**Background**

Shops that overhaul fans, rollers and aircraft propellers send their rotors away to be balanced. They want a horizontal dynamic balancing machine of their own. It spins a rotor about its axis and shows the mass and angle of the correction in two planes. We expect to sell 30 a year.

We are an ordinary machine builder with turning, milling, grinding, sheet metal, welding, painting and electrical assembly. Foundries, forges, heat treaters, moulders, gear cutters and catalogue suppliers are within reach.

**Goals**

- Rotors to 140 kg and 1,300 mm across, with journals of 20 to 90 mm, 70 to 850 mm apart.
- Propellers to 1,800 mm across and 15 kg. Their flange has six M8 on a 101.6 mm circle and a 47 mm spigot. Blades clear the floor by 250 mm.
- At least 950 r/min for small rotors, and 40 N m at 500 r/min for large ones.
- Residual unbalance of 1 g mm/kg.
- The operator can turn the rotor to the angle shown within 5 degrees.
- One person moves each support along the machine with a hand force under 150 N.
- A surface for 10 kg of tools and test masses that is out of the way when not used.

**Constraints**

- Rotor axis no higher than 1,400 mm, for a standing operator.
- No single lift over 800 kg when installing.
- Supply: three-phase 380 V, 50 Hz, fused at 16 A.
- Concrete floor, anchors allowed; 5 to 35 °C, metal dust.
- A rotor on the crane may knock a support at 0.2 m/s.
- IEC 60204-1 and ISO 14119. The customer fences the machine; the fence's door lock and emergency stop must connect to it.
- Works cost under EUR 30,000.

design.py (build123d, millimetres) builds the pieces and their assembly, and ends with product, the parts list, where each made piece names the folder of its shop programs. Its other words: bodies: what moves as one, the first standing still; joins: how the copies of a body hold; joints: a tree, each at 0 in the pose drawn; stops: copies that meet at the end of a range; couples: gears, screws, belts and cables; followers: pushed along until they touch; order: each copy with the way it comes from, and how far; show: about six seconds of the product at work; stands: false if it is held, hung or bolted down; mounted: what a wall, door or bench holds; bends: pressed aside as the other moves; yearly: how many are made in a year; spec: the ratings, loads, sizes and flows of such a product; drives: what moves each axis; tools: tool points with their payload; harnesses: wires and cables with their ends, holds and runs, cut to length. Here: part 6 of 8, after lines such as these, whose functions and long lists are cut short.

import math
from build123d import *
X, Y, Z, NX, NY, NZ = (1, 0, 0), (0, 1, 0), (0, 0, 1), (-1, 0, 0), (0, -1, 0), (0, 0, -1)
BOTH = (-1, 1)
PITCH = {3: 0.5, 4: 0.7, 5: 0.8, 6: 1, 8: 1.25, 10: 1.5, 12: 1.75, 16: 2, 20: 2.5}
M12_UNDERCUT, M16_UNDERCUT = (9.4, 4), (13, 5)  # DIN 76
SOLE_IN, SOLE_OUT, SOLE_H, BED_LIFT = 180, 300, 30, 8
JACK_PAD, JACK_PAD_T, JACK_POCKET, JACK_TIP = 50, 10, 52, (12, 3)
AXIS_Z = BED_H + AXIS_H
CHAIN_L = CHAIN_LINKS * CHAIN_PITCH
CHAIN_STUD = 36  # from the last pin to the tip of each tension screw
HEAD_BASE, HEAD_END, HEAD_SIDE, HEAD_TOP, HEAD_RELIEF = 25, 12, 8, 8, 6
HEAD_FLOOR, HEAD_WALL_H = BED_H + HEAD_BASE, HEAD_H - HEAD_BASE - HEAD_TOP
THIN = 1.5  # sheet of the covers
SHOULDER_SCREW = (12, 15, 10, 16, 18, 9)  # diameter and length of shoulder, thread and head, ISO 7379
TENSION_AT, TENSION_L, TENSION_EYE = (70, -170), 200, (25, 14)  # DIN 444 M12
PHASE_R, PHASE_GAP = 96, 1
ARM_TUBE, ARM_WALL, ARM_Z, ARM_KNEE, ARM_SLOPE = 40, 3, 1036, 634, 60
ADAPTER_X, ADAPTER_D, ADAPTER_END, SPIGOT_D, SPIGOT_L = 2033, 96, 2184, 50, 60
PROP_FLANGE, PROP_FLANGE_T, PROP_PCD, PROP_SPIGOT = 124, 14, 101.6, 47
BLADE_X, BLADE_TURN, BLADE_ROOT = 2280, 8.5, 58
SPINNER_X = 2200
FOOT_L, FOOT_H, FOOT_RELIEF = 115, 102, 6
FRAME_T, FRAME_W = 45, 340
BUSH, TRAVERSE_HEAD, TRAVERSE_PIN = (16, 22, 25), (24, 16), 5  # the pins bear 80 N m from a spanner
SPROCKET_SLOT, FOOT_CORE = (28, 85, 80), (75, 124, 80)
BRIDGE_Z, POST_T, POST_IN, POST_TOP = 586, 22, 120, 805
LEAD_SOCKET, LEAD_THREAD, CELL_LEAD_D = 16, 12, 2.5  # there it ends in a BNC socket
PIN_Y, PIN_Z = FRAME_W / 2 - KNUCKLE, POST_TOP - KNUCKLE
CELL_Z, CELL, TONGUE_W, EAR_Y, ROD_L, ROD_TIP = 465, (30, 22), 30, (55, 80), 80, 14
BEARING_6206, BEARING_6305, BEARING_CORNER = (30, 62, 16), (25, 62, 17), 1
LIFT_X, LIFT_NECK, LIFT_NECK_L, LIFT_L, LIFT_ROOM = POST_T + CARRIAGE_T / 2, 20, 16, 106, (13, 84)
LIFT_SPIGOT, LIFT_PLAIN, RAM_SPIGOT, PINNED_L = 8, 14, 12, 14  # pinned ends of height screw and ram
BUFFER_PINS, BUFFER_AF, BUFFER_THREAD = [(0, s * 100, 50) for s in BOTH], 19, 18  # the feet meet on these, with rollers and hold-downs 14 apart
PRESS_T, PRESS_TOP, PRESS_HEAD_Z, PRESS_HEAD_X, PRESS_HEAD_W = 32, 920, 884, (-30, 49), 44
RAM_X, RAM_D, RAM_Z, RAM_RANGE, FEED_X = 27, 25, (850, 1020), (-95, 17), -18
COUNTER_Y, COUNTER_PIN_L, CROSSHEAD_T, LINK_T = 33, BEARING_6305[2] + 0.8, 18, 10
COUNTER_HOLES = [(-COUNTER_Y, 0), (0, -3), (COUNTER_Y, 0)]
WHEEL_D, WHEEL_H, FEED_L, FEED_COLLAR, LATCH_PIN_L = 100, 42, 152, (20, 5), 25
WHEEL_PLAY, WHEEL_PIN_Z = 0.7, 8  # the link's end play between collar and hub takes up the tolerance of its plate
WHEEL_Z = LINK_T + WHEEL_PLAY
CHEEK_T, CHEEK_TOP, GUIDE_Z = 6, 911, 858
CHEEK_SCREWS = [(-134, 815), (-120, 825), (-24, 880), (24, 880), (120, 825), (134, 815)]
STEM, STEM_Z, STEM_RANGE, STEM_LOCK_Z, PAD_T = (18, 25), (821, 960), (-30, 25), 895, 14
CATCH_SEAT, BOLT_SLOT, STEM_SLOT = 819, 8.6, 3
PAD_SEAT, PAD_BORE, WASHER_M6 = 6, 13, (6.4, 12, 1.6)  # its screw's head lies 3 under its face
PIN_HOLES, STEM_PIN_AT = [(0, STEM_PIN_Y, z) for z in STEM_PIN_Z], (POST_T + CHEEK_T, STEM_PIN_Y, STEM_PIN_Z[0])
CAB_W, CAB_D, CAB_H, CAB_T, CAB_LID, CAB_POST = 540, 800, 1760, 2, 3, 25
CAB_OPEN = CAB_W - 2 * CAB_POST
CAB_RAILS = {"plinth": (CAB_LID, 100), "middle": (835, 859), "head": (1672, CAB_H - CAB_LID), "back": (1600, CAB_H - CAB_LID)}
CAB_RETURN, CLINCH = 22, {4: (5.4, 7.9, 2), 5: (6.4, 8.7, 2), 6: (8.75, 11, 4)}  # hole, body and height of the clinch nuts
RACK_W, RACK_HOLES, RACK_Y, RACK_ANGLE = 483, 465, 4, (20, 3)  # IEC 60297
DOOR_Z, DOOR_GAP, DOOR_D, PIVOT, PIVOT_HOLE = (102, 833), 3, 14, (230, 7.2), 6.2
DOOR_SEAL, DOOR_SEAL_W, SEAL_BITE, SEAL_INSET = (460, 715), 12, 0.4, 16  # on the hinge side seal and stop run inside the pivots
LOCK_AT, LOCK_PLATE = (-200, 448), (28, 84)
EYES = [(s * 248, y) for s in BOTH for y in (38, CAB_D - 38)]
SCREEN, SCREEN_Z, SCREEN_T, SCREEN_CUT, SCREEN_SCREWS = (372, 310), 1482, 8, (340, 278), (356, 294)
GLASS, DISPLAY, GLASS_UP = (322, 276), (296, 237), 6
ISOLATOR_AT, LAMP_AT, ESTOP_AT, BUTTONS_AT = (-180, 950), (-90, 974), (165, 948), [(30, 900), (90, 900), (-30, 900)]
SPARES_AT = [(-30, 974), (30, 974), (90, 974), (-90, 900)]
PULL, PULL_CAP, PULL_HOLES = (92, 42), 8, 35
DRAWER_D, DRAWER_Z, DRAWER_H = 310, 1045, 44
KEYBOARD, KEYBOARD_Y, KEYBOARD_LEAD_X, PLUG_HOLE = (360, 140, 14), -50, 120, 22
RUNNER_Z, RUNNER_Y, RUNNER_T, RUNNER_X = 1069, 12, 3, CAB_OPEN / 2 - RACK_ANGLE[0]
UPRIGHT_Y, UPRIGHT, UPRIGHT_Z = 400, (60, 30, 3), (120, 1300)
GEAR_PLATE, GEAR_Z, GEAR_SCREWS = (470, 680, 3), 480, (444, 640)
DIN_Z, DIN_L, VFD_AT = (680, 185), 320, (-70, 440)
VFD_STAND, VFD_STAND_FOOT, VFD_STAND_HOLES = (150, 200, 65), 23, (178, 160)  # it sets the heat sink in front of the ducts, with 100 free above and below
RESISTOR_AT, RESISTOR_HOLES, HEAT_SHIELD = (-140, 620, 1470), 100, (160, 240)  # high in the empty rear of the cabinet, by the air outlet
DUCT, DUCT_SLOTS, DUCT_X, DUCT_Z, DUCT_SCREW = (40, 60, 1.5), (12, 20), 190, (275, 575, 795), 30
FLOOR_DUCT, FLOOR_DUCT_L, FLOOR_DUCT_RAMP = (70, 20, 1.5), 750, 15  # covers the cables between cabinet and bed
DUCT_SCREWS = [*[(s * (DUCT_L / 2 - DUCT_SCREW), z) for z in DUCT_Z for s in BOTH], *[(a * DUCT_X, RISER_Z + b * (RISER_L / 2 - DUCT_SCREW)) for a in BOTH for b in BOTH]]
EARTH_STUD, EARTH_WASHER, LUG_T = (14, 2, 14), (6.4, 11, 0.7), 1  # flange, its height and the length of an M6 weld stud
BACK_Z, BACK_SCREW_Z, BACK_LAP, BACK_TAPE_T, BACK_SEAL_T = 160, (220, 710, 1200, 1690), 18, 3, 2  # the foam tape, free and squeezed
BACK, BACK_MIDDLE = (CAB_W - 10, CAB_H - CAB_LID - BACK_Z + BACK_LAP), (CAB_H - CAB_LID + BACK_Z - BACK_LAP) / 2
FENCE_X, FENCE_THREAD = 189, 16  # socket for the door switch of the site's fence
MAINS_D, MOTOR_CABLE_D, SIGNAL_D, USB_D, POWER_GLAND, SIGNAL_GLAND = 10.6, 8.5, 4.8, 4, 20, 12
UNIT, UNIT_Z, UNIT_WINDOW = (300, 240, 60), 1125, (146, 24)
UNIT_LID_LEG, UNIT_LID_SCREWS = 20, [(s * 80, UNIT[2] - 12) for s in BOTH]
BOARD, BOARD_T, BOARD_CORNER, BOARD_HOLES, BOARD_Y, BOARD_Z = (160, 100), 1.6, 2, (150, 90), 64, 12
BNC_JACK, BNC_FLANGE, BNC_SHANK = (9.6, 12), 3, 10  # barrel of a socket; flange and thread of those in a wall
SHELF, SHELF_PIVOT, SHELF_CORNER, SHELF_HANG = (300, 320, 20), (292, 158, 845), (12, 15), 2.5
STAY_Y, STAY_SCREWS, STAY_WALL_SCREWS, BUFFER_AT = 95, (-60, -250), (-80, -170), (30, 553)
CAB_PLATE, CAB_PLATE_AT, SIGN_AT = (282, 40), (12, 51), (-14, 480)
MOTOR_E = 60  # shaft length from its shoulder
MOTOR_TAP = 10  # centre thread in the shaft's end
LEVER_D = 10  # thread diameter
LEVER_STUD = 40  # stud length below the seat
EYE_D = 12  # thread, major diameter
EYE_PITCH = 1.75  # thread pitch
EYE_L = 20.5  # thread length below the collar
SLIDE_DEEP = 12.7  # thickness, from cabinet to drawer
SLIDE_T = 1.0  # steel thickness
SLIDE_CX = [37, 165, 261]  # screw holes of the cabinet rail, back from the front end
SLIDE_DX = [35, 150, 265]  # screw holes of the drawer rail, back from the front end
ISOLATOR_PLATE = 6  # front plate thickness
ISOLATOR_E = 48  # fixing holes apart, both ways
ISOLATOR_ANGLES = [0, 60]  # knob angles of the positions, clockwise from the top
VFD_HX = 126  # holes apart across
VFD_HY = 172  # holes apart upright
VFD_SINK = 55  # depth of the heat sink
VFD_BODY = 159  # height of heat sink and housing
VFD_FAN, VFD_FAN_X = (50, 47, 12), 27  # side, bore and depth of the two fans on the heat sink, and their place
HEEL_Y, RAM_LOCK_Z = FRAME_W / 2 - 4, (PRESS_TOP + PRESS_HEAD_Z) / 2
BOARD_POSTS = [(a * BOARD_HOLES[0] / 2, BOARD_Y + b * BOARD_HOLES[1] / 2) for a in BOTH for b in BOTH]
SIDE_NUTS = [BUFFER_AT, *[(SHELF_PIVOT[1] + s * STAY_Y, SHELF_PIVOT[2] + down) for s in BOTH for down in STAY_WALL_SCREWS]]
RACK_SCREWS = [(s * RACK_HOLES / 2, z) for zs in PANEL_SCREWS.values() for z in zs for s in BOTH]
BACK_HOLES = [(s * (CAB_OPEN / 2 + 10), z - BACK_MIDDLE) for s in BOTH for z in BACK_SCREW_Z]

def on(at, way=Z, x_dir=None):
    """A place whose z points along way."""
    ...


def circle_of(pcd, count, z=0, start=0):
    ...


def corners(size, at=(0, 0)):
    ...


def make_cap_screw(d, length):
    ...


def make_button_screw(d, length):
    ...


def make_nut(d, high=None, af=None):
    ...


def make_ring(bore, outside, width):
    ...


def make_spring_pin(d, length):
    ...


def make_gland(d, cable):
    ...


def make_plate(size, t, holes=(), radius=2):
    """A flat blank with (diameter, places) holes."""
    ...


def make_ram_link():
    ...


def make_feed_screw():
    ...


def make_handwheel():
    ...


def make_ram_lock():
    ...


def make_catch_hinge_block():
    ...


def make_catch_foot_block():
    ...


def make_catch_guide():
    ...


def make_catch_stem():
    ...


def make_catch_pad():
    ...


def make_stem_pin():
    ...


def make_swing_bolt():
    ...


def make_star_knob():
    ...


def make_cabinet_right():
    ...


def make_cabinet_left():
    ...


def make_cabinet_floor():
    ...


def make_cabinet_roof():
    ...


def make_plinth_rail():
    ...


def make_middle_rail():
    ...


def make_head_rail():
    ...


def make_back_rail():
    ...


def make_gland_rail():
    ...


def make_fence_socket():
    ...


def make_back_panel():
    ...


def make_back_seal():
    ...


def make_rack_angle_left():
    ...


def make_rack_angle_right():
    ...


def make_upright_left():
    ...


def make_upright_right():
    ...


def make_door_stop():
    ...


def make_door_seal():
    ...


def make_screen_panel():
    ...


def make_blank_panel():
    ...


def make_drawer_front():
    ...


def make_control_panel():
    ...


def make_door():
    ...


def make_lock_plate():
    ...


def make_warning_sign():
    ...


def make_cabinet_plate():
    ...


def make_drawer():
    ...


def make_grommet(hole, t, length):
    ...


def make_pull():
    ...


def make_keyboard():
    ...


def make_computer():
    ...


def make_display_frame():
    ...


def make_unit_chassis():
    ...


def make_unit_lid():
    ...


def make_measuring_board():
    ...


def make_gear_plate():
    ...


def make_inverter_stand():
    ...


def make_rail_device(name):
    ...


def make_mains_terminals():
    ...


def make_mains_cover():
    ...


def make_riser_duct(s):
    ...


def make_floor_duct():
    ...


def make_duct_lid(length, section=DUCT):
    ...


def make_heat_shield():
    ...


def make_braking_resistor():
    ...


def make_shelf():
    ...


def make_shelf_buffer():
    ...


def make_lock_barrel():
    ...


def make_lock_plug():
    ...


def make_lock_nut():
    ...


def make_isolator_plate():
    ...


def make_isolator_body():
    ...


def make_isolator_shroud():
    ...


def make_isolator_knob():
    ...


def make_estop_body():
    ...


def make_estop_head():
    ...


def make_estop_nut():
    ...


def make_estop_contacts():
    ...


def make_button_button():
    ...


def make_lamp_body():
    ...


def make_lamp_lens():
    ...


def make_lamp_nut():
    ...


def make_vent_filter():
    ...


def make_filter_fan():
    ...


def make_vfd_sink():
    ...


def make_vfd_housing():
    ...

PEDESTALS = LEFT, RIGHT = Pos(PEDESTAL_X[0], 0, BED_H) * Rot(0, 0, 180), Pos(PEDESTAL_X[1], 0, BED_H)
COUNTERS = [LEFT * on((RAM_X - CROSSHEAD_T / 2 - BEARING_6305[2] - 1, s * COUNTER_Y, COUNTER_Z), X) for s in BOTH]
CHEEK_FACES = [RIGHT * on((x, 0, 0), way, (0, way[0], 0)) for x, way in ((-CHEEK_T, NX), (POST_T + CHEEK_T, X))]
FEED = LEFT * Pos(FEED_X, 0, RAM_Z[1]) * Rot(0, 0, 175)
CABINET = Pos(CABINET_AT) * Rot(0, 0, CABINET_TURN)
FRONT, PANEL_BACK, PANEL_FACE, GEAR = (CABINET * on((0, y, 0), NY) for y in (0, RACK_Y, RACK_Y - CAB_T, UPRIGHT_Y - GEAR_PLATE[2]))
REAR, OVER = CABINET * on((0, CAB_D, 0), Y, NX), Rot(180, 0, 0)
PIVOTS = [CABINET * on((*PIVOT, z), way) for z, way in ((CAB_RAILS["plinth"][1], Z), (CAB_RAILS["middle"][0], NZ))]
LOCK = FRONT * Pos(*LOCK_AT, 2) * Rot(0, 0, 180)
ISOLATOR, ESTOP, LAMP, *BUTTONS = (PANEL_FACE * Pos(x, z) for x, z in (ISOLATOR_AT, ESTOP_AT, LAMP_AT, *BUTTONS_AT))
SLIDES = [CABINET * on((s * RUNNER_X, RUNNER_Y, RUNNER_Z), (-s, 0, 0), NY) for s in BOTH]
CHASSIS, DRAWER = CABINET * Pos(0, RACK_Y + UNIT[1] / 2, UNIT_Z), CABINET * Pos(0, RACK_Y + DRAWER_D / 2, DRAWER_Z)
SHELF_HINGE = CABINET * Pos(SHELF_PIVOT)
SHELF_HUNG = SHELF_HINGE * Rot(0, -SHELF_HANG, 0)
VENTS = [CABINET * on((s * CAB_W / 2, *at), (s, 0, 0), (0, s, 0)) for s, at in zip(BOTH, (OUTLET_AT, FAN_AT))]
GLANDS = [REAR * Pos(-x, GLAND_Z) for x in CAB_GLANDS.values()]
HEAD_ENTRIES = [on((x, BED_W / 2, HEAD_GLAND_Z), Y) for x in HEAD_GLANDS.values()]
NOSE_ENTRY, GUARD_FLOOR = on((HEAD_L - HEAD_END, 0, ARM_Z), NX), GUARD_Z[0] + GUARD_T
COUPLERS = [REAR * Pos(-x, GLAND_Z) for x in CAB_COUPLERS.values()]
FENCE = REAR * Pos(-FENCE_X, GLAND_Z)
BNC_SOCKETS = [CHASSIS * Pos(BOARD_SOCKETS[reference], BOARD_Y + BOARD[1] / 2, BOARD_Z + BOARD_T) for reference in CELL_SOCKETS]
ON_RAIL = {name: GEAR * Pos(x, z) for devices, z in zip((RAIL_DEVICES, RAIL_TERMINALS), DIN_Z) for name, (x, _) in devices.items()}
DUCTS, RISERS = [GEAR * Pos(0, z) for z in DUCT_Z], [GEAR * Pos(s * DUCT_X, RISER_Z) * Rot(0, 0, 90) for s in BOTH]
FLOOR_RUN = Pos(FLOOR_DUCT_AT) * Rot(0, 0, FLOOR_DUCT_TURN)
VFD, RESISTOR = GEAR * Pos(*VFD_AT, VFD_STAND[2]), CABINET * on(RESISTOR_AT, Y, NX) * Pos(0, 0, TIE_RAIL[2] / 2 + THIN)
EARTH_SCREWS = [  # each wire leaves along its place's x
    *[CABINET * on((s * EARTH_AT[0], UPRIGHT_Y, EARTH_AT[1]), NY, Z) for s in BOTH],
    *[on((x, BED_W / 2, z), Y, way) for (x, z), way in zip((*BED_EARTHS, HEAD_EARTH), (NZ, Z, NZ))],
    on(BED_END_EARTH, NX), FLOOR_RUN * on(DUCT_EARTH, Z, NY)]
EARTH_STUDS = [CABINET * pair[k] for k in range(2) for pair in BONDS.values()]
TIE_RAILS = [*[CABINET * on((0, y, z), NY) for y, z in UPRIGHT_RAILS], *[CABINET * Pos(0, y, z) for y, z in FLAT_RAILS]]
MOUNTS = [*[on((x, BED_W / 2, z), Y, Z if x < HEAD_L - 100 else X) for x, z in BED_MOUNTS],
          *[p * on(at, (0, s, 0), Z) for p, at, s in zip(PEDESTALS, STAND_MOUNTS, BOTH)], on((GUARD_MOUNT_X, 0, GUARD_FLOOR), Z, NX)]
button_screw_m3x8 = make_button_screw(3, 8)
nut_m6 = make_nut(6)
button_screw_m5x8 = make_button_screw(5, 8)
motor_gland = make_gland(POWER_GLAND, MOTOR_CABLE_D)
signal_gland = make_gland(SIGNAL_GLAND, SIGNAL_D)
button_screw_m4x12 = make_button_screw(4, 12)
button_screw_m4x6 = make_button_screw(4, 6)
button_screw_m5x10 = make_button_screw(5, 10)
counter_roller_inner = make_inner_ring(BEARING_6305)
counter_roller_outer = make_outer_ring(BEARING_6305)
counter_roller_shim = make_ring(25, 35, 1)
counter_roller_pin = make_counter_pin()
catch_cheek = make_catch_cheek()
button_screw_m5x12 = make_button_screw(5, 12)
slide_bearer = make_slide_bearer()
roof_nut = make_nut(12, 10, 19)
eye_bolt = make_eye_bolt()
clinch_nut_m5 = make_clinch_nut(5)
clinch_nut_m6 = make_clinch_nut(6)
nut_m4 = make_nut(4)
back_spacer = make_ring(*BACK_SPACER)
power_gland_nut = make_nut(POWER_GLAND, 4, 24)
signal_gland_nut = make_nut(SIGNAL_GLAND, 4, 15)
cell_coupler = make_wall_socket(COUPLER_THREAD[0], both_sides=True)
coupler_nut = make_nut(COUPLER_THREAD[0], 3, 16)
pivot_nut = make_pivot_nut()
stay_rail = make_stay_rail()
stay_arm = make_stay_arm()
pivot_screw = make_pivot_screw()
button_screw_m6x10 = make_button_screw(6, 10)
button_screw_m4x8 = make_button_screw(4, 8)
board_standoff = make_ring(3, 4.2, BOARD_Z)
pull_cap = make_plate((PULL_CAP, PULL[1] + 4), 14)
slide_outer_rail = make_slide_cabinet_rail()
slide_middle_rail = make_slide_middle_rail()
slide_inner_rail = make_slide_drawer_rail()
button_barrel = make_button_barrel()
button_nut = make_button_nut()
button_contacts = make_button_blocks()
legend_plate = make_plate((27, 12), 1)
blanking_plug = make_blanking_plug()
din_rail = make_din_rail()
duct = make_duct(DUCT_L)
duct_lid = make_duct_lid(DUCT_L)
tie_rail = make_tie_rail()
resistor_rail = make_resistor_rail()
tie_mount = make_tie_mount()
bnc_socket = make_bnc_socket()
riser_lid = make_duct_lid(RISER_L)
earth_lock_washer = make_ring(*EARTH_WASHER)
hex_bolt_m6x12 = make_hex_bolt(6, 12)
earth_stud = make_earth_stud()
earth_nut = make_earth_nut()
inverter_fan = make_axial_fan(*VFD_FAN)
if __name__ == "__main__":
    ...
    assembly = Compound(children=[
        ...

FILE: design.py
        *[p * counter_roller_inner for p in COUNTERS],  # Counter-roller inner
        *[p * counter_roller_outer for p in COUNTERS],  # Counter-roller outer
        *[p * Pos(0, 0, BEARING_6305[2]) * counter_roller_shim for p in COUNTERS],  # Counter-roller shim
        *[p * counter_roller_pin for p in COUNTERS],  # Counter-roller pin
        LEFT * Pos((RAM_X + FEED_X) / 2, 0, RAM_Z[1]) * make_ram_link(),  # Ram link-1
        LEFT * Pos(RAM_X, 0, RAM_Z[1] + LINK_T) * make_cap_screw(8, 20),  # Ram link screw-1
        FEED * make_feed_screw(),  # Feed screw-1
        FEED * Pos(0, 0, WHEEL_Z) * make_handwheel(),  # Handwheel-1
        FEED * on((0, 0, WHEEL_Z + WHEEL_PIN_Z), Y) * make_spring_pin(3, 24),  # Handwheel pin-1
        LEFT * on((RAM_X + RAM_D / 2, 0, RAM_LOCK_Z), X, Z) * make_ram_lock(),  # Ram lock-1
        *[RIGHT * Pos(x, 0, 0) * catch_cheek for x in (-CHEEK_T, POST_T)],  # Catch cheek
        RIGHT * make_catch_hinge_block(),  # Catch hinge block-1
        RIGHT * make_catch_foot_block(),  # Catch foot block-1
        RIGHT * make_catch_guide(),  # Catch guide-1
        *[p * Pos(y, z) * button_screw_m5x12 for p in CHEEK_FACES for y, z in CHEEK_SCREWS],  # Cheek screw
        RIGHT * Pos(POST_T - STEM[0] / 2, 0, STEM_Z[0]) * make_catch_stem(),  # Catch stem-1
        RIGHT * Pos(POST_T - STEM[0] / 2, 0, STEM_Z[0]) * OVER * make_catch_pad(),  # Catch pad-1
        RIGHT * Pos(POST_T - STEM[0] / 2, 0, STEM_Z[0] - PAD_SEAT) * OVER * make_ring(*WASHER_M6),  # Pad washer-1
        RIGHT * Pos(POST_T - STEM[0] / 2, 0, STEM_Z[0] - PAD_SEAT - WASHER_M6[2]) * OVER * make_button_screw(6, 16),  # Pad screw-1
        RIGHT * on((POST_T - STEM_SLOT - 0.1 + 12, 0, STEM_LOCK_Z), X) * make_cap_screw(6, 12),  # Stem screw-1
        RIGHT * on(STEM_PIN_AT, X) * make_stem_pin(),  # Stem pin-1
        RIGHT * Pos(POST_T / 2, -PIN_Y, PIN_Z) * make_swing_bolt(),  # Swing bolt-1
        RIGHT * Pos(POST_T / 2, -PIN_Y, CATCH_SEAT) * make_star_knob(),  # Star knob-1
        CABINET * Pos(0, CAB_D / 2) * make_cabinet_floor(),  # Cabinet floor-1
        CABINET * Pos(0, CAB_D / 2, CAB_H - CAB_LID) * make_cabinet_roof(),  # Cabinet roof-1
        CABINET * make_cabinet_left(),  # Cabinet left-1
        CABINET * make_cabinet_right(),  # Cabinet right-1
        *[CABINET * on((s * (CAB_OPEN / 2 + 10), CAB_D - CAB_T, z), NY) * clinch_nut_m5 for s in BOTH for z in BACK_SCREW_Z],  # Back nut
        *[CABINET * on((CAB_W / 2 - CAB_T, y, z), NX) * clinch_nut_m5 for y, z in SIDE_NUTS],  # Side nut
        FRONT * Pos(0, sum(CAB_RAILS["plinth"]) / 2) * OVER * make_plinth_rail(),  # Plinth rail-1
        FRONT * Pos(0, sum(CAB_RAILS["middle"]) / 2) * OVER * make_middle_rail(),  # Middle rail-1
        FRONT * Pos(0, sum(CAB_RAILS["head"]) / 2) * OVER * make_head_rail(),  # Head rail-1
        REAR * Pos(0, sum(CAB_RAILS["back"]) / 2, -CAB_T) * make_back_rail(),  # Back rail-1
        REAR * Pos(0, (BACK_Z + CAB_LID) / 2, -CAB_T) * make_gland_rail(),  # Gland rail-1
        CABINET * Pos(-CAB_OPEN / 2, RACK_Y) * make_rack_angle_left(),  # Rack angle left-1
        CABINET * Pos(CAB_OPEN / 2, RACK_Y) * make_rack_angle_right(),  # Rack angle right-1
        CABINET * Pos(CAB_T - CAB_W / 2, UPRIGHT_Y) * make_upright_left(),  # Upright left-1
        CABINET * Pos(CAB_W / 2 - CAB_T, UPRIGHT_Y) * make_upright_right(),  # Upright right-1
        *[CABINET * on((x, (RACK_Y + RACK_ANGLE[1] + UPRIGHT_Y) / 2, RUNNER_Z), X) * slide_bearer for x in (-RUNNER_X - RUNNER_T, RUNNER_X)],  # Slide bearer
        FRONT * Pos(0, sum(DOOR_Z) / 2, -CAB_RETURN - CAB_T) * make_door_stop(),  # Door stop-1
        *[CABINET * Pos(x, y, CAB_H - CAB_LID) * OVER * roof_nut for x, y in EYES],  # Roof nut
        *[CABINET * Pos(x, y, CAB_H) * eye_bolt for x, y in EYES],  # Eye bolt
        REAR * Pos(0, BACK_MIDDLE, BACK_SEAL_T - BACK_TAPE_T) * make_back_seal(),  # Back seal-1
        *[REAR * Pos(x, BACK_MIDDLE + z) * back_spacer for x, z in BACK_HOLES],  # Back spacer
        REAR * Pos(0, BACK_MIDDLE, BACK_SEAL_T) * make_back_panel(),  # Back panel-1
        *[REAR * Pos(s * (CAB_OPEN / 2 + 10), z, BACK_SEAL_T + CAB_T) * button_screw_m5x12 for s in BOTH for z in BACK_SCREW_Z],  # Back screw
        GLANDS[0] * make_gland(POWER_GLAND, MAINS_D),  # Mains gland-1
        *[p * motor_gland for p in (GLANDS[1], HEAD_ENTRIES[0])],  # Motor gland
        *[p * signal_gland for p in (*GLANDS[2:], *HEAD_ENTRIES[1:], NOSE_ENTRY)],  # Signal gland
        *[p * Pos(0, 0, -CAB_T) * OVER * power_gland_nut for p in GLANDS[:2]],  # Power gland nut
        *[p * Pos(0, 0, -CAB_T) * OVER * signal_gland_nut for p in GLANDS[2:]],  # Signal gland nut
        *[p * cell_coupler for p in COUPLERS],  # Cell coupler
        *[p * Pos(0, 0, -CAB_T) * OVER * coupler_nut for p in COUPLERS],  # Coupler nut
        FENCE * make_fence_socket(),  # Fence socket-1
        FENCE * Pos(0, 0, -CAB_T) * OVER * make_nut(FENCE_THREAD, 4, 19),  # Fence socket nut-1
        VENTS[1] * make_filter_fan(),  # Filter fan-1
        VENTS[0] * make_vent_filter(),  # Outlet filter-1
        FRONT * Pos(*CAB_PLATE_AT) * make_cabinet_plate(),  # Cabinet plate-1
        *[SHELF_HINGE * Pos(0, s * STAY_Y) * stay_rail for s in BOTH],  # Stay rail
        *[SHELF_HUNG * Pos(0, s * STAY_Y) * stay_arm for s in BOTH],  # Stay arm
        *[SHELF_HINGE * on((CAB_W / 2 - SHELF_PIVOT[0] + 3, s * STAY_Y, z), X) * button_screw_m5x8 for s in BOTH for z in STAY_WALL_SCREWS],  # Stay screw
        SHELF_HUNG * on((SHELF_CORNER[0], 0, SHELF_CORNER[1] - SHELF[1] / 2), NX) * make_shelf(),  # Shelf-1
        *[SHELF_HUNG * on((SHELF_CORNER[0], s * STAY_Y, z), X) * button_screw_m5x12 for s in BOTH for z in STAY_SCREWS],  # Shelf screw
        CABINET * on((CAB_W / 2, *BUFFER_AT), X) * make_shelf_buffer(),  # Shelf buffer-1
        FRONT * Pos(0, sum(DOOR_Z) / 2) * OVER * make_door(),  # Door-1
        FRONT * Pos(-SEAL_INSET / 2, sum(DOOR_Z) / 2, -CAB_T) * OVER * make_door_seal(),  # Door seal-1
        *[p * pivot_screw for p in PIVOTS],  # Pivot screw
        *[p * Pos(0, 0, -CAB_T) * OVER * pivot_nut for p in PIVOTS],  # Pivot nut
        CABINET * Pos(*PIVOT, CAB_RAILS["plinth"][1]) * make_ring(PIVOT_HOLE, 11, 2),  # Pivot washer-1
        FRONT * Pos(LOCK_AT[0], LOCK_AT[1] + 10) * make_lock_plate(),  # Lock plate-1
        LOCK * make_lock_barrel(),  # Lock barrel-1
        LOCK * make_lock_plug(),  # Lock plug-1
        LOCK * make_lock_nut(),  # Lock nut-1
        FRONT * Pos(*SIGN_AT) * make_warning_sign(),  # Warning sign-1
        PANEL_BACK * make_screen_panel(),  # Screen panel-1
        PANEL_BACK * make_blank_panel(),  # Blank panel-1
        PANEL_BACK * make_control_panel(),  # Control panel-1
        *[PANEL_FACE * Pos(x, z) * button_screw_m5x8 for x, z in RACK_SCREWS],  # Rack screw
        *[PANEL_BACK * Pos(x, z, -RACK_ANGLE[1]) * OVER * clinch_nut_m5 for x, z in RACK_SCREWS],  # Rack nut
        PANEL_FACE * Pos(0, SCREEN_Z) * make_computer(),  # Computer-1
        PANEL_FACE * Pos(0, SCREEN_Z, SCREEN_T - 3) * make_display_frame(),  # Display frame-1
        PANEL_FACE * Pos(0, SCREEN_Z, SCREEN_T - 3) * make_plate(DISPLAY, 1.5, radius=0),  # Display-1
        *[PANEL_BACK * Pos(x, z) * OVER * button_screw_m4x8 for x, z in corners(SCREEN_SCREWS, (0, SCREEN_Z))],  # Computer screw
        CHASSIS * make_unit_chassis(),  # Unit chassis-1
        CHASSIS * make_unit_lid(),  # Unit lid-1
        *[CHASSIS * on((s * UNIT[0] / 2, y, z), (s, 0, 0)) * button_screw_m4x8 for s in BOTH for y, z in UNIT_LID_SCREWS],  # Unit lid screw
        *[CHASSIS * Pos(x, y) * board_standoff for x, y in BOARD_POSTS],  # Board standoff
        CHASSIS * Pos(0, BOARD_Y, BOARD_Z) * make_measuring_board(),  # Measuring board-1
        *[p * bnc_socket for p in BNC_SOCKETS],  # BNC socket
        *[CHASSIS * Pos(x, y, BOARD_Z + BOARD_T) * button_screw_m3x8 for x, y in BOARD_POSTS],  # Board screw
        DRAWER * make_drawer(),  # Drawer-1
        PANEL_BACK * make_drawer_front(),  # Drawer front-1
        PANEL_FACE * Pos(0, RUNNER_Z) * make_pull(),  # Pull-1
        *[PANEL_FACE * Pos(s * (PULL[0] + PULL_CAP) / 2, RUNNER_Z) * pull_cap for s in BOTH],  # Pull cap
        *[PANEL_BACK * Pos(s * PULL_HOLES, RUNNER_Z, -CAB_T) * OVER * button_screw_m4x8 for s in BOTH],  # Pull screw
        DRAWER * Pos(0, KEYBOARD_Y, CAB_T) * make_keyboard(),  # Keyboard-1
        DRAWER * on((KEYBOARD_LEAD_X, DRAWER_D / 2, DRAWER_H / 2), Y) * make_grommet(PLUG_HOLE, CAB_T, 8),  # Grommet-1
        *[p * slide_outer_rail for p in SLIDES],  # Slide outer rail
        *[p * slide_middle_rail for p in SLIDES],  # Slide middle rail
        *[p * slide_inner_rail for p in SLIDES],  # Slide inner rail
        *[p * Pos(-x, 0, SLIDE_T) * button_screw_m4x6 for p in SLIDES for x in SLIDE_CX[::2]],  # Outer rail screw
        *[p * Pos(-x, 0, SLIDE_DEEP - SLIDE_T) * OVER * button_screw_m4x6 for p in SLIDES for x in SLIDE_DX[::2]],  # Inner rail screw
        *[p * Pos(-x, 0, SLIDE_DEEP + CAB_T) * nut_m4 for p in SLIDES for x in SLIDE_DX[::2]],  # Inner rail nut
        ISOLATOR * make_isolator_plate(),  # Isolator plate-1
        ISOLATOR * make_isolator_body(),  # Isolator body-1
        ISOLATOR * make_isolator_shroud(),  # Isolator shroud-1
        ISOLATOR * Rot(0, 0, -ISOLATOR_ANGLES[1]) * make_isolator_knob(),  # Isolator knob-1
        *[ISOLATOR * Pos(x, y, ISOLATOR_PLATE - 2.5) * button_screw_m4x12 for x, y in corners((ISOLATOR_E,) * 2)],  # Isolator screw
        ESTOP * make_estop_body(),  # Emergency stop body-1
        ESTOP * make_estop_head(),  # Emergency stop head-1
        ESTOP * make_estop_nut(),  # Emergency stop nut-1
        ESTOP * make_estop_contacts(),  # Emergency stop contacts-1
        ESTOP * make_ring(30, 66, 0.5),  # Emergency stop disc-1
        *[p * button_barrel for p in BUTTONS[:2]],  # Button barrel
        *[p * button_nut for p in BUTTONS[:2]],  # Button nut
        *[p * button_contacts for p in BUTTONS[:2]],  # Button contacts
        BUTTONS[0] * make_button_button(),  # Start button-1
        BUTTONS[1] * make_button_button(),  # Stop button-1
        BUTTONS[2] * button_barrel,  # Reset barrel-1
        BUTTONS[2] * button_nut,  # Reset nut-1
        BUTTONS[2] * button_contacts,  # Reset contacts-1
        BUTTONS[2] * make_button_button(),  # Reset button-1
        LAMP * make_lamp_body(),  # Lamp body-1
        LAMP * make_lamp_lens(),  # Lamp lens-1
        LAMP * make_lamp_nut(),  # Lamp nut-1
        *[PANEL_FACE * Pos(x, z + up) * legend_plate for (x, z), up in ((ISOLATOR_AT, 52), (LAMP_AT, 29), *((at, 29) for at in BUTTONS_AT[:2]))],  # Legend plate
        *[PANEL_FACE * Pos(x, z) * blanking_plug for x, z in SPARES_AT],  # Blanking plug
        GEAR * Pos(0, GEAR_Z, -GEAR_PLATE[2]) * make_gear_plate(),  # Gear plate-1
        *[GEAR * Pos(x, z) * button_screw_m6x10 for x, z in corners(GEAR_SCREWS, (0, GEAR_Z))],  # Gear plate screw
        *[CABINET * on((x, UPRIGHT_Y + UPRIGHT[2], z), Y) * clinch_nut_m6 for x, z in corners(GEAR_SCREWS, (0, GEAR_Z))],  # Gear plate nut
        *[GEAR * Pos(0, z) * din_rail for z in DIN_Z],  # DIN rail
        *[GEAR * Pos(s * (DIN_L / 2 - 15), z, 1) * button_screw_m5x8 for z in DIN_Z for s in BOTH],  # DIN rail screw
        ON_RAIL["Main breaker"] * make_rail_device("Main breaker"),  # Main breaker-1
        ON_RAIL["Control breaker"] * make_rail_device("Control breaker"),  # Control breaker-1
        ON_RAIL["Contactor"] * make_rail_device("Contactor"),  # Contactor-1
        ON_RAIL["Power supply"] * make_rail_device("Power supply"),  # Power supply-1
        ON_RAIL["Supply terminals"] * make_rail_device("Supply terminals"),  # Supply terminals-1
        ON_RAIL["Safety relay"] * make_rail_device("Safety relay"),  # Safety relay-1
        ON_RAIL["Lock relay"] * make_rail_device("Lock relay"),  # Lock relay-1
        ON_RAIL["Mains terminals"] * make_mains_terminals(),  # Mains terminals-1
        ON_RAIL["Mains terminals"] * make_mains_cover(),  # Mains cover-1
        ON_RAIL["Standstill monitor"] * make_rail_device("Standstill monitor"),  # Standstill monitor-1
        ON_RAIL["Lock fuse"] * make_rail_device("Lock fuse"),  # Lock fuse-1
        ON_RAIL["Earth bar"] * make_rail_device("Earth bar"),  # Earth bar-1
        ON_RAIL["Guard terminals"] * make_rail_device("Guard terminals"),  # Guard terminals-1
        ON_RAIL["Fence terminals"] * make_rail_device("Fence terminals"),  # Fence terminals-1
        *[p * duct for p in DUCTS],  # Duct
        *[p * duct_lid for p in DUCTS],  # Duct lid
        RISERS[0] * make_riser_duct(-1),  # Riser duct-1
        RISERS[1] * make_riser_duct(1),  # Control riser duct-1
        *[p * riser_lid for p in RISERS],  # Riser lid
        *[GEAR * Pos(x, z, DUCT[2]) * button_screw_m4x8 for x, z in DUCT_SCREWS],  # Duct screw
        FLOOR_RUN * make_floor_duct(),  # Floor duct-1
        FLOOR_RUN * make_duct_lid(FLOOR_DUCT_L, FLOOR_DUCT),  # Floor duct lid-1
        *[p * tie_rail for p in TIE_RAILS],  # Tie rail
        *[p * earth_lock_washer for p in EARTH_SCREWS],  # Earth lock washer
        *[p * Pos(0, 0, EARTH_WASHER[2] + LUG_T) * hex_bolt_m6x12 for p in EARTH_SCREWS],  # Earth screw
        *[p * Pos(0, 0, -UPRIGHT[2]) * OVER * nut_m6 for p in EARTH_SCREWS[:2]],  # Earth locknut
        *[p * earth_stud for p in EARTH_STUDS],  # Earth stud
        *[p * Pos(0, 0, EARTH_STUD[1] + LUG_T) * earth_nut for p in EARTH_STUDS],  # Earth nut
        *[p * tie_mount for p in MOUNTS],  # Tie mount
        *[p * Pos(0, 0, 2) * button_screw_m4x8 for p in MOUNTS],  # Tie mount screw
        VFD * make_vfd_sink(),  # Inverter sink-1
        VFD * make_vfd_housing(),  # Inverter housing-1
        *[VFD * on((s * VFD_FAN_X, VFD_BODY / 2, VFD_SINK - VFD_FAN[0] / 2 - 1), Y) * inverter_fan for s in BOTH],  # Inverter fan
        *[VFD * Pos(x, z, 3) * button_screw_m4x8 for x, z in corners((VFD_HX, VFD_HY))],  # Inverter screw
        GEAR * Pos(*VFD_AT) * make_inverter_stand(),  # Inverter stand-1
        *[GEAR * Pos(x, z, GEAR_PLATE[2]) * button_screw_m5x8 for x, z in corners(VFD_STAND_HOLES, VFD_AT)],  # Inverter stand screw
        *[CABINET * on((0, RESISTOR_AT[1], RESISTOR_AT[2] + s * RESISTOR_HOLES), NY) * resistor_rail for s in BOTH],  # Resistor rail
        RESISTOR * Pos(0, 0, -THIN) * make_heat_shield(),  # Heat shield-1
        RESISTOR * make_braking_resistor(),  # Braking resistor-1
        *[RESISTOR * Pos(0, s * RESISTOR_HOLES, 2) * button_screw_m5x10 for s in BOTH],  # Resistor screw
    ])


# ---------------------------------------------------------------- product

BLUE, PALE, WHITE, GREY, BLACK, ZINC = "#2595e6 paint", "#d9d8dc paint", "#efeff1 paint", "#8b969f paint", "blackened steel", "zinc steel"
S235, DC01, C45, CRMO, IRON, ALU = "mild steel S235", "steel DC01", "steel C45", "alloy steel 42CrMo4", "cast iron GJL-300", "aluminium 6061-T6"
GALVANISED = "galvanised steel DX51D"


def thread(d, start, end, male=True, pitch=None):
    return {"male": male, "d": d, "pitch": pitch or PITCH[d], "from": start, "to": end}


def made(folder, material, finish, *threads):
    return {"folder": folder, "material": material, "finish": finish, **({"threads": threads} if threads else {})}


def unit(name, material, finish, grams, *threads):
    return {"bought": name, "material": material, "finish": finish, "grams": grams, **({"threads": threads} if threads else {})}


def axial_thread(d, pitch, start, length, male=True):
    """A thread that runs down a unit's own z axis."""
    return thread(d, (0, 0, -start), (0, 0, -start - length), male, pitch)


def rail_unit(name, grams):
    return unit(name, "PA6-GF30 V0", "light grey plastic", grams)


def gland(d, cable, grams, kind="cable gland"):
    return unit(f"brass {kind} M{d} x 1.5, cable {cable} mm, IP68", "brass, nickel plated", "nickel", grams, thread(d, (0, 0, 0), (0, 0, -8), pitch=1.5))


def gland_nut(d, grams):
    return unit(f"gland locknut M{d} x 1.5", "brass, nickel plated", "nickel", grams, thread(d, (0, 0, 0), (0, 0, 4), False, 1.5))


def duct_part(length, grams):
    return unit(f"slotted wiring duct 40 x 60 with lid, {length} long", "PVC", "grey plastic", grams)

def spring_pin(d, length, grams):
    return unit(f"slotted spring pin ISO 8752 {d} x {length}, heavy duty", "spring steel", "oiled spring steel", grams)


def workpiece(*entry):
    return {**unit(WORKPIECE, *entry), "prop": True}


TEE_NUT = unit("T-slot nut DIN 508 M16 x 18", C45, BLACK, 70, thread(16, (0, 0, -10), (0, 0, 10), False))
JACK_UNIT = "levelling screw M16 x 20 with hexagon socket, locking patch and captive steel pad 50, 30 kN"
LID_LEAF = unit("weld-on butt hinge 180 x 44 x 1.5", S235, WHITE, 70)
CROSS_UNIT = "universal joint cross 18 x 47, forged, with four sealed and greased needle bearing cups, 190 N m"
STAY, WORKPIECE = "folding shelf bracket 300, self-locking", "workpiece: three-blade propeller 1820 with spinner"
COMPUTER, DRAWER_PULL = "panel computer 15 inch, touch, 24 V 45 W", "aluminium drawer pull 108 x 46 with end caps"
INVERTER = "frequency inverter 4 kW, 400 V, 9.5 A, safe torque off in two channels, 140 x 184 x 158, cooled by its own two fans"
MOTOR_UNIT, LATCH_UNIT = "IEC foot motor 100L B3, 3 kW, 1430 rpm, 230/400 V", "toggle latch 75 x 25, wire bail, zinc steel, 750 N"
LEVER_UNIT, LOCK_UNIT = "adjustable clamping lever M10 x 40, lever 92 mm, zinc", "cam lock 19 x 20, cam 40 offset 6, 2 keys, keyed alike"
SLIDE_UNIT, TRUNKING = "ball-bearing drawer slide 35 x 300, full extension, 25 kg", "aluminium floor trunking 100 x 22 with divider, tie bars, earth lug and lid, 750 long"
ISOLATOR_UNIT = "main switch 32 A 400 V, 3-pole, on-off, red knob on yellow plate 64 x 64, lockable off with two padlocks, with terminal shroud"
MAINS_BLOCK = "rail terminal block, 5-pole, 6 mm2 41 A, finger-safe, with warning cover"
ESTOP_UNIT = "emergency stop button 22 mm, 40 mm head, twist release, 2 NC"
BUTTON_UNIT, LAMP_UNIT = "industrial push button 22 mm, momentary, flush, 1 NO + 1 NC", "signal lamp 22 mm, LED, 24 V AC/DC, white, screw terminals"
RESET_UNIT = "industrial push button 22 mm, momentary, flush, white, 2 NO"
ROD_THREADS = [thread(12, (FRAME_T / 2, s * EAR_Y[0], CELL_Z), (FRAME_T / 2, s * EAR_Y[1], CELL_Z), False) for s in BOTH]

pieces = {  # ball bearings are sealed (2RS); what stays screwed on motor, spindle, rotor and bridges is set with medium thread locker
    "Bed": made("bed", IRON, BLUE),
    "Nameplate": made("nameplate", "aluminium 5052-H32", "black paint"),
    "Nameplate screw": {"bought": "ISO7380 M3x8", "finish": ZINC},
    "Jacking screw": unit(JACK_UNIT, C45, BLACK, 30, axial_thread(16, PITCH[16], 0, SOLE_H - JACK_PAD_T)),
    "Levelling pad": unit(JACK_UNIT, C45, ZINC, 140),
    "Stop screw": {"bought": "ISO4762 M8x12"},
    "Chain": unit("roller chain 08B-1, 111 pitches, with two M6 tension screws", C45, BLACK, 1020, thread(6, (-8, 0, 0), (-CHAIN_STUD, 0, 0)),
        thread(6, (CHAIN_L + 8, 0, 0), (CHAIN_L + CHAIN_STUD, 0, 0))),
    "Chain block": made("chain_block", S235, BLUE),
    "Chain block screw": {"bought": "ISO4762 M6x20"},
    "Chain end plate": made("chain_end_plate", S235, BLUE),
    "End plate screw": {"bought": "ISO7380 M6x20", "finish": BLACK},
    "Chain nut": {"bought": "ISO4032 M6", "finish": BLACK},
    "Head base": made("head_base", S235, BLUE),
    "Head front": made("head_front", S235, BLUE),
    "Head nose wall": made("head_nose_wall", S235, BLUE, thread(SIGNAL_GLAND, *((0, ARM_Z - HEAD_FLOOR, z) for z in (0, HEAD_END)), False, 1.5)),
    "Head back": made("head_back", S235, BLUE),
    "Head belt wall": made("head_belt_wall", S235, BLUE, thread(12, *((0, AXIS_Z - PHASE_R - HEAD_FLOOR, z) for z in (0, HEAD_END)), False, 1)),
    "Head top": made("head_top", S235, BLUE),
    "Head boss": made("head_boss", S235, BLUE),
    "Head pin": made("head_pin", C45, BLACK),
    "Head bolt": {"bought": "ISO4017 M16x50"},
    "Head T-nut": TEE_NUT,
    "Louvre panel": made("louvre_panel", DC01, PALE),
    "Louvre screw": {"bought": "ISO7380 M5x8", "finish": ZINC},
    "Belt cover": made("belt_cover", DC01, PALE),
    "Cover floor": made("cover_floor", DC01, PALE),
    "Cover ledge": made("cover_ledge", DC01, PALE),
    "Hood band": made("hood_band", DC01, PALE),
    "Hood end": made("hood_end", DC01, PALE),
    "Belt cover screw": {"bought": "ISO7380 M6x12", "finish": ZINC},
    "Rocker lug": made("rocker_lug", S235, BLUE),
    "Tension bracket": made("tension_bracket", S235, BLUE),
    "Motor plate": made("motor_plate", S235, BLUE),
    "Rocker screw": unit("shoulder screw 12 x 15, M10, ISO 7379, 12.9", CRMO, BLACK, 38, axial_thread(SHOULDER_SCREW[2], PITCH[10], 0, SHOULDER_SCREW[3])),
    "Rocker washer": {"bought": "ISO7089 M12"},
    "Tension bolt": unit(f"swing bolt DIN 444 LB M12x{TENSION_L}, threaded to the eye", C45, ZINC, 190, thread(12, (0, 0, TENSION_EYE[0] / 2 + 4), (0, 0, TENSION_L))),
    "Tension washer": {"bought": "ISO7089 M12"},
    "Tension nut": {"bought": "ISO4032 M12"},
    "Motor bolt": {"bought": "ISO4017 M10x45"},
    "Motor nut": {"bought": "ISO4032 M10"},
    "Motor housing": unit(MOTOR_UNIT, "aluminium", "grey paint", 14960),
    "Motor cowl": unit(MOTOR_UNIT, "mild steel", "black paint", 660),
    "Motor shaft": unit(MOTOR_UNIT, C45, "steel", 6380, thread(MOTOR_TAP, (0, 0, MOTOR_E), (0, 0, MOTOR_E - 2 * MOTOR_TAP), False)),
    "Motor pulley": made("motor_pulley", "cast iron", BLACK),
    "Spindle pulley": made("spindle_pulley", "cast iron", BLACK),
    "Belt": {**unit("V-belt SPA 1632", "rubber", "black rubber", 190), "flexible": True},
    "End washer": made("end_washer", C45, BLACK),
    "End screw": {"bought": "ISO10642 M10x25"},  # with a locking patch, DIN 267-28; the key carries the torque
    "Hub retainer": made("hub_retainer", C45, BLACK),
    "Retainer screw": {"bought": "ISO10642 M6x20"},
    "Phase flag": {"bought": "ISO4762 M8x12"},
    "Phase sensor": unit("inductive sensor M12, flush, 2 mm, PNP 24 V, plug M12", "brass, nickel plated", "nickel", 28, thread(12, (0, 0, 0), (0, 0, -42), pitch=1)),
    "Sensor nut": unit("thin nut M12x1", "brass, nickel plated", "nickel", 5, thread(12, (0, 0, 0), (0, 0, 4), False, 1)),
    "Spindle housing": made("spindle_housing", "cast iron", BLUE),
    "Housing screw": {"bought": "ISO4762 M8x25"},
    "Front cap": made("front_cap", C45, BLACK),
    "Rear cap": made("rear_cap", C45, BLACK),
    "Cap screw": {"bought": "ISO4762 M6x16"},
    "Front seal": unit("rotary shaft seal 50 x 72 x 8, type A, nbr", "rubber NBR", "black rubber", 28),
    "Rear seal": unit("rotary shaft seal 40 x 62 x 7, type A, nbr", "rubber NBR", "black rubber", 20),
    "Spindle": made("spindle", C45, "steel"),
    "Spindle bearing inner": {"bought": "BEARING 6209"},
    "Spindle bearing outer": {"bought": "BEARING 6209"},
    "Bearing spacer": made("bearing_spacer", S235, "steel"),
    "Wave spring": {**unit("bearing preload wave spring 84 x 74 x 0.7, five waves, free height 3.5", "spring steel", BLACK, 7), "flexible": True},
    "Spindle nut": unit("precision lock nut M45 x 1.5, 65 x 14, axial locking screws, holes for a pin socket", CRMO, BLACK, 175, thread(45, (0, 0, 0), (0, 0, 14), False, 1.5)),
    "Spindle key": unit("parallel key 10 x 8 x 32, round ends, DIN 6885", C45, "steel", 19),
    "Drive flange": made("drive_flange", C45, BLACK),
    "Dial": made("dial", ALU, "aluminium"),
    "Dial screw": {"bought": "ISO4026 M6x10"},
    "Dial index": made("dial_index", ALU, "aluminium"),
    "Index screw": {"bought": "ISO4762 M4x30"},
    "Flange yoke": made("flange_yoke", C45, BLACK),
    "Flange screw": {"bought": "ISO4762 M8x16", "finish": BLACK},
    "Socket yoke": made("socket_yoke", C45, BLACK),
    "Slide yoke": made("slide_yoke", C45, BLACK),
    "Slide lock screw": {"bought": "ISO4026 M8x12"},
    "Joint cross": unit(CROSS_UNIT, "case-hardening steel 16MnCr5", "steel", 62),
    "Needle cup": unit(CROSS_UNIT, "bearing steel 100Cr6", "steel", 13),
    "Cup circlip": {**unit("bore circlip DIN 472 18 x 1", "spring steel", BLACK, 0.7), "flexible": True},
    "Guard foot": made("guard_foot", S235, WHITE),
    "Guard foot screw": {"bought": "ISO4762 M8x20", "finish": BLACK},
    "Guard arm": made("guard_arm", S235, WHITE),
    "Guard strut": made("guard_strut", S235, WHITE),
    "Guard tray": made("guard_tray", DC01, WHITE),
    "Guard grommet": unit("snap-in grommet for a 14 mm hole", "PA6", "black plastic", 0.5),
    "Tie mount nut": {"bought": "CLINCH M4", "finish": ZINC},
    "Guard lid": made("guard_lid", DC01, WHITE),
    "Guard seal": unit("silicone angle strip 11 x 5, 230 long", "silicone rubber", "white rubber", 11),
    "Switch pad": made("switch_pad", S235, WHITE),
    "Guard switch": unit("guard locking switch 75 x 75 x 15, locked by spring with 500 N, solenoid 24 V 2.6 W, 2 NC that close only when shut and locked, "
                         "auxiliary release by triangular key", "PA6", "black plastic", 150),
    "Guard tongue": unit("actuator tongue for a hinged guard, radius 100 or more", "stainless steel 304", "stainless steel", 25),
    "Guard switch screw": {"bought": "ISO7380 M4x16", "finish": ZINC},
    "Tray hinge leaf": LID_LEAF,
    "Lid hinge leaf": LID_LEAF,
    "Latch base": unit(LATCH_UNIT, ZINC, ZINC, 8.9),
    "Latch lever": unit(LATCH_UNIT, ZINC, ZINC, 12.1),
    "Latch bail": unit(LATCH_UNIT, ZINC, ZINC, 5.7),
    "Latch keeper": unit("catch plate for toggle latch 75, 25 wide, zinc steel, 1000 N", ZINC, ZINC, 4.6),
    "Keeper screw": {"bought": "ISO7380 M4x10", "finish": ZINC},
    "Keeper nut": {"bought": "ISO10511 M4", "finish": ZINC},
    "Drive sleeve": made("drive_sleeve", C45, BLACK),
    "Driving screw": {"bought": "ISO4762 M8x30", "finish": BLACK},
    "Arbor": made("arbor", CRMO, BLACK),
    "Arbor key": unit("parallel key 14 x 9 x 45, round ends, DIN 6885", C45, "steel", 42),
    "Hub adapter": made("hub_adapter", CRMO, BLACK),
    "Draw screw": {"bought": "ISO4762 M16x55"},
    "Propeller bolt": {"bought": "ISO4762 M8x25", "finish": BLACK},
    "Propeller hub": unit(WORKPIECE, ALU, "aluminium", 6000, *(thread(8, p, (*p[:2], SPINNER_X - ADAPTER_END), False) for p in circle_of(PROP_PCD, 6, 0, BLADE_TURN))),
    "Propeller blade": workpiece("carbon fibre composite", "#333336 paint", 1700),
    "Propeller spinner": workpiece("glass fibre composite", "white paint", 1100),
    "Pedestal stand": made("pedestal_stand", IRON, BLUE, *ROD_THREADS),
    "Right pedestal stand": made("right_pedestal_stand", IRON, BLUE, *ROD_THREADS,
        *(thread(12, (x, y, z), ((FOOT_L - FOOT_CORE[0]) / 2, y, z), False) for x, y, z in BUFFER_PINS)),
    "Buffer pin": made("buffer_pin", C45, BLACK, thread(12, (0, 0, M12_UNDERCUT[1]), (0, 0, BUFFER_THREAD))),
    "Cell socket": unit("insulated BNC panel socket, thread M16 x 1.5, with low-noise lead and SMA plug", "brass, nickel plated", "nickel", 24,
        axial_thread(LEAD_SOCKET, 1.5, 0, BNC_SHANK)),
    "Way wiper": unit("wool felt strip 8 x 5, 87 long, oiled", "felt", "grey felt", 1.3),
    "Oiler": unit("ball oiler DIN 3410 F 8, to press in", "brass", "brass", 2),
    "Pedestal washer": {"bought": "ISO7089 M16", "finish": BLACK},
    "Pedestal bolt": {"bought": "ISO4762 M16x130", "finish": BLACK},
    "Pedestal T-nut": TEE_NUT,
    "Traverse bush": unit("sintered bronze bush 16 x 22 x 25", "sintered bronze", "bronze", 30),
    "Traverse shaft": made("traverse_shaft", C45, BLACK),
    "Traverse head": made("traverse_head", C45, BLACK),
    "Traverse head pin": spring_pin(TRAVERSE_PIN, 24, 2.2),
    "Sprocket": made("sprocket", C45, BLACK),
    "Sprocket pin": spring_pin(TRAVERSE_PIN, 30, 2.8),
    "Spring plate": made("spring_plate", CRMO, BLACK),
    "Spring plate screw": {"bought": "ISO4762 M10x30", "finish": BLACK},
    "Bridge dowel": {"bought": "ISO2338 6x32"},
    "Bridge": made("bridge", "structural steel S355", BLUE),
    "Post": made("post", C45, "dark grey steel"),
    "Post dowel": {"bought": "ISO2338 5x16"},
    "Inner post screw": {"bought": "ISO4762 M8x130"},
    "Outer post screw": {"bought": "ISO4762 M8x70"},
    "Journal scale": made("journal_scale", "aluminium 5052-H32", "aluminium"),
    "Force cell": unit("piezoelectric quartz force sensor 60 kN, 4 pC/N, centring spigot, IP67, SMA socket", "stainless steel 304", "steel", 105),
    "Disc stack": unit("disc spring stack DIN 2093 18 x 8.2 x 1, 3 x 2 discs, free length 7.2, 2300 N at 6.3", "spring steel", BLACK, 9.5),
    "Preload rod": made("preload_rod", C45, BLACK, thread(12, (0, 0, ROD_TIP), (0, 0, ROD_L))),
    "Rod nut": {"bought": "ISO4035 M12"},
    "Pedestal cover": made("pedestal_cover", DC01, PALE),
    "Pedestal cover screw": {"bought": "ISO7380 M5x10", "finish": ZINC},
    "Carriage": made("carriage", C45, ZINC),
    "Roller": made("roller", "bearing steel 100Cr6", "steel"),
    "Roller bearing inner": {"bought": "BEARING 6206"},
    "Roller bearing outer": {"bought": "BEARING 6206"},
    "Roller spacer": made("roller_spacer", C45, "steel"),
    "Roller pin": made("roller_pin", C45, BLACK),
    "Roller washer": {"bought": "ISO7089 M16", "finish": BLACK},  # 300 HV
    "Roller nut": {"bought": "ISO4032 M16", "finish": BLACK},
    "Clamp nut": made("clamp_nut", C45, ZINC),
    "Clamping lever stud": unit(LEVER_UNIT, "mild steel", BLACK, 61, axial_thread(LEVER_D, PITCH[LEVER_D], 0, LEVER_STUD)),
    "Clamping lever": unit(LEVER_UNIT, "zinc die casting", "black powder coat", 145),
    "Height screw": made("height_screw", C45, BLACK, thread(12, (0, 0, -LIFT_L), (0, 0, -LIFT_PLAIN))),
    "Height screw pin": spring_pin(3, 16, 0.5),
    "Height nut": made("height_nut", C45, BLACK, thread(12, (0, 0, -LIFT_NECK_L), (0, 0, 10), False)),
    "Nut keeper screw": {"bought": "ISO7380 M5x8", "finish": BLACK},  # its end runs in the nut's groove
    "Nut keeper washer": {"bought": "ISO7089 M5", "finish": BLACK},
    "Hinge pin": made("hinge_pin", C45, BLACK),
    "Hinge clip": {"bought": "DIN6799 6"},
    "Press arm": made("press_arm", "ductile iron", "#4a4b50 paint", thread(12, (FEED_X, 0, PRESS_HEAD_Z), (FEED_X, 0, PRESS_TOP), False)),
    "Latch pin": unit("detent pin 8 x 25 with knob", "stainless steel 303", "black plastic", 35),
    "Ram": made("ram", C45, BLACK),
    "Ram bush": unit("wrapped plain bearing bush 25 x 28 x 12, bronze with PTFE lining", "phosphor bronze", "bronze", 11),
    "Crosshead": made("crosshead", C45, BLACK, *(thread(12, (0, *at), (CROSSHEAD_T, *at), False) for at in COUNTER_HOLES)),
    "Crosshead pin": spring_pin(3, 16, 0.5),
    "Counter-roller inner": {"bought": "BEARING 6305"},
    "Counter-roller outer": {"bought": "BEARING 6305"},
    "Counter-roller shim": unit("shim ring DIN 988 25 x 35 x 1", "spring steel", "steel", 3.7),
    "Counter-roller pin": made("counter_pin", C45, BLACK, thread(12, (0, 0, COUNTER_PIN_L + M12_UNDERCUT[1]), (0, 0, BEARING_6305[2] + CROSSHEAD_T))),
    "Ram link": made("ram_link", C45, BLACK),
    "Ram link screw": {"bought": "ISO4762 M8x20", "finish": BLACK},
    "Feed screw": made("feed_screw", C45, BLACK, thread(12, (0, 0, -FEED_L), (0, 0, -FEED_COLLAR[1] - M12_UNDERCUT[1]))),
    "Handwheel": unit("aluminium disc handwheel 100, bore 10, with handle, coated black", "aluminium", "black paint", 190),
    "Handwheel pin": spring_pin(3, 24, 0.8),
    "Ram lock": unit("clamping lever M6 x 12, lever 56 mm", "zinc die casting", ZINC, 45, thread(6, (0, 0, 0), (0, 0, 12))),
    "Catch cheek": made("catch_cheek", S235, ZINC),
    "Catch hinge block": made("catch_hinge_block", S235, ZINC),
    "Catch foot block": made("catch_foot_block", S235, ZINC),
    "Catch guide": made("catch_guide", S235, ZINC),
    "Cheek screw": {"bought": "ISO7380 M5x12", "finish": ZINC},
    "Catch stem": made("catch_stem", C45, BLACK),
    "Catch pad": made("catch_pad", "phenolic laminate", "#2a2220 plastic"),
    "Pad washer": {"bought": "ISO7089 M6"},
    "Pad screw": {"bought": "ISO7380 M6x16"},
    "Stem screw": {"bought": "ISO4762 M6x12", "finish": BLACK},
    "Stem pin": unit("ball detent pin 5 x 38 with button head, 14 kN in double shear", "stainless steel 303", "stainless steel", 10),
    "Swing bolt": unit("swing bolt DIN 444 M8x40", C45, BLACK, 25, thread(8, (0, 0, 18), (0, 0, 40))),
    "Star knob": unit("star knob 32, M8 threaded bush, DIN 6336", "bakelite", "black plastic", 16, thread(8, (0, 0, 0), (0, 0, 16), False)),
    "Cabinet floor": made("cabinet_floor", DC01, GREY),
    "Cabinet roof": made("cabinet_roof", DC01, GREY),
    "Cabinet left": made("cabinet_left", DC01, GREY),
    "Cabinet right": made("cabinet_right", DC01, GREY),
    "Back nut": {"bought": "CLINCH M5", "finish": ZINC},
    "Side nut": {"bought": "CLINCH M5", "finish": ZINC},
    "Plinth rail": made("plinth_rail", DC01, GREY),
    "Middle rail": made("middle_rail", DC01, GREY),
    "Head rail": made("head_rail", DC01, GREY),
    "Back rail": made("back_rail", DC01, GREY),
    "Gland rail": made("gland_rail", DC01, GREY),
    "Rack angle left": made("rack_angle_left", S235, GREY),
    "Rack angle right": made("rack_angle_right", S235, GREY),
    "Upright left": made("upright_left", S235, GREY),
    "Upright right": made("upright_right", S235, GREY),
    "Slide bearer": made("slide_bearer", DC01, GREY),
    "Door stop": made("door_stop", S235, GREY),
    "Roof nut": unit("weld nut DIN 929 M12", S235, "steel", 14, thread(12, (0, 0, 0), (0, 0, 10), False)),
    "Eye bolt": unit("eye bolt DIN580 M12, 340 kg, steel C15E, zinc-plated", "forged steel C15E", ZINC, 163, axial_thread(EYE_D, EYE_PITCH, 0, EYE_L)),
    "Back panel": made("back_panel", DC01, GREY),
    "Back seal": unit("self-adhesive foam tape 18 x 3, 4.3 m", "EPDM foam", "black rubber", 35),
    "Back spacer": unit("steel spacer 5.3 x 10 x 2", S235, ZINC, 0.9),
    "Back screw": {"bought": "ISO7380 M5x12", "finish": ZINC},
    "Mains gland": gland(POWER_GLAND, "7 to 13", 35),
    "Motor gland": gland(POWER_GLAND, "7 to 13", 42, "EMC cable gland"),  # it grips the screen all round, and seats on bare metal
    "Signal gland": gland(SIGNAL_GLAND, "3 to 7", 18),
    "Power gland nut": gland_nut(POWER_GLAND, 6),
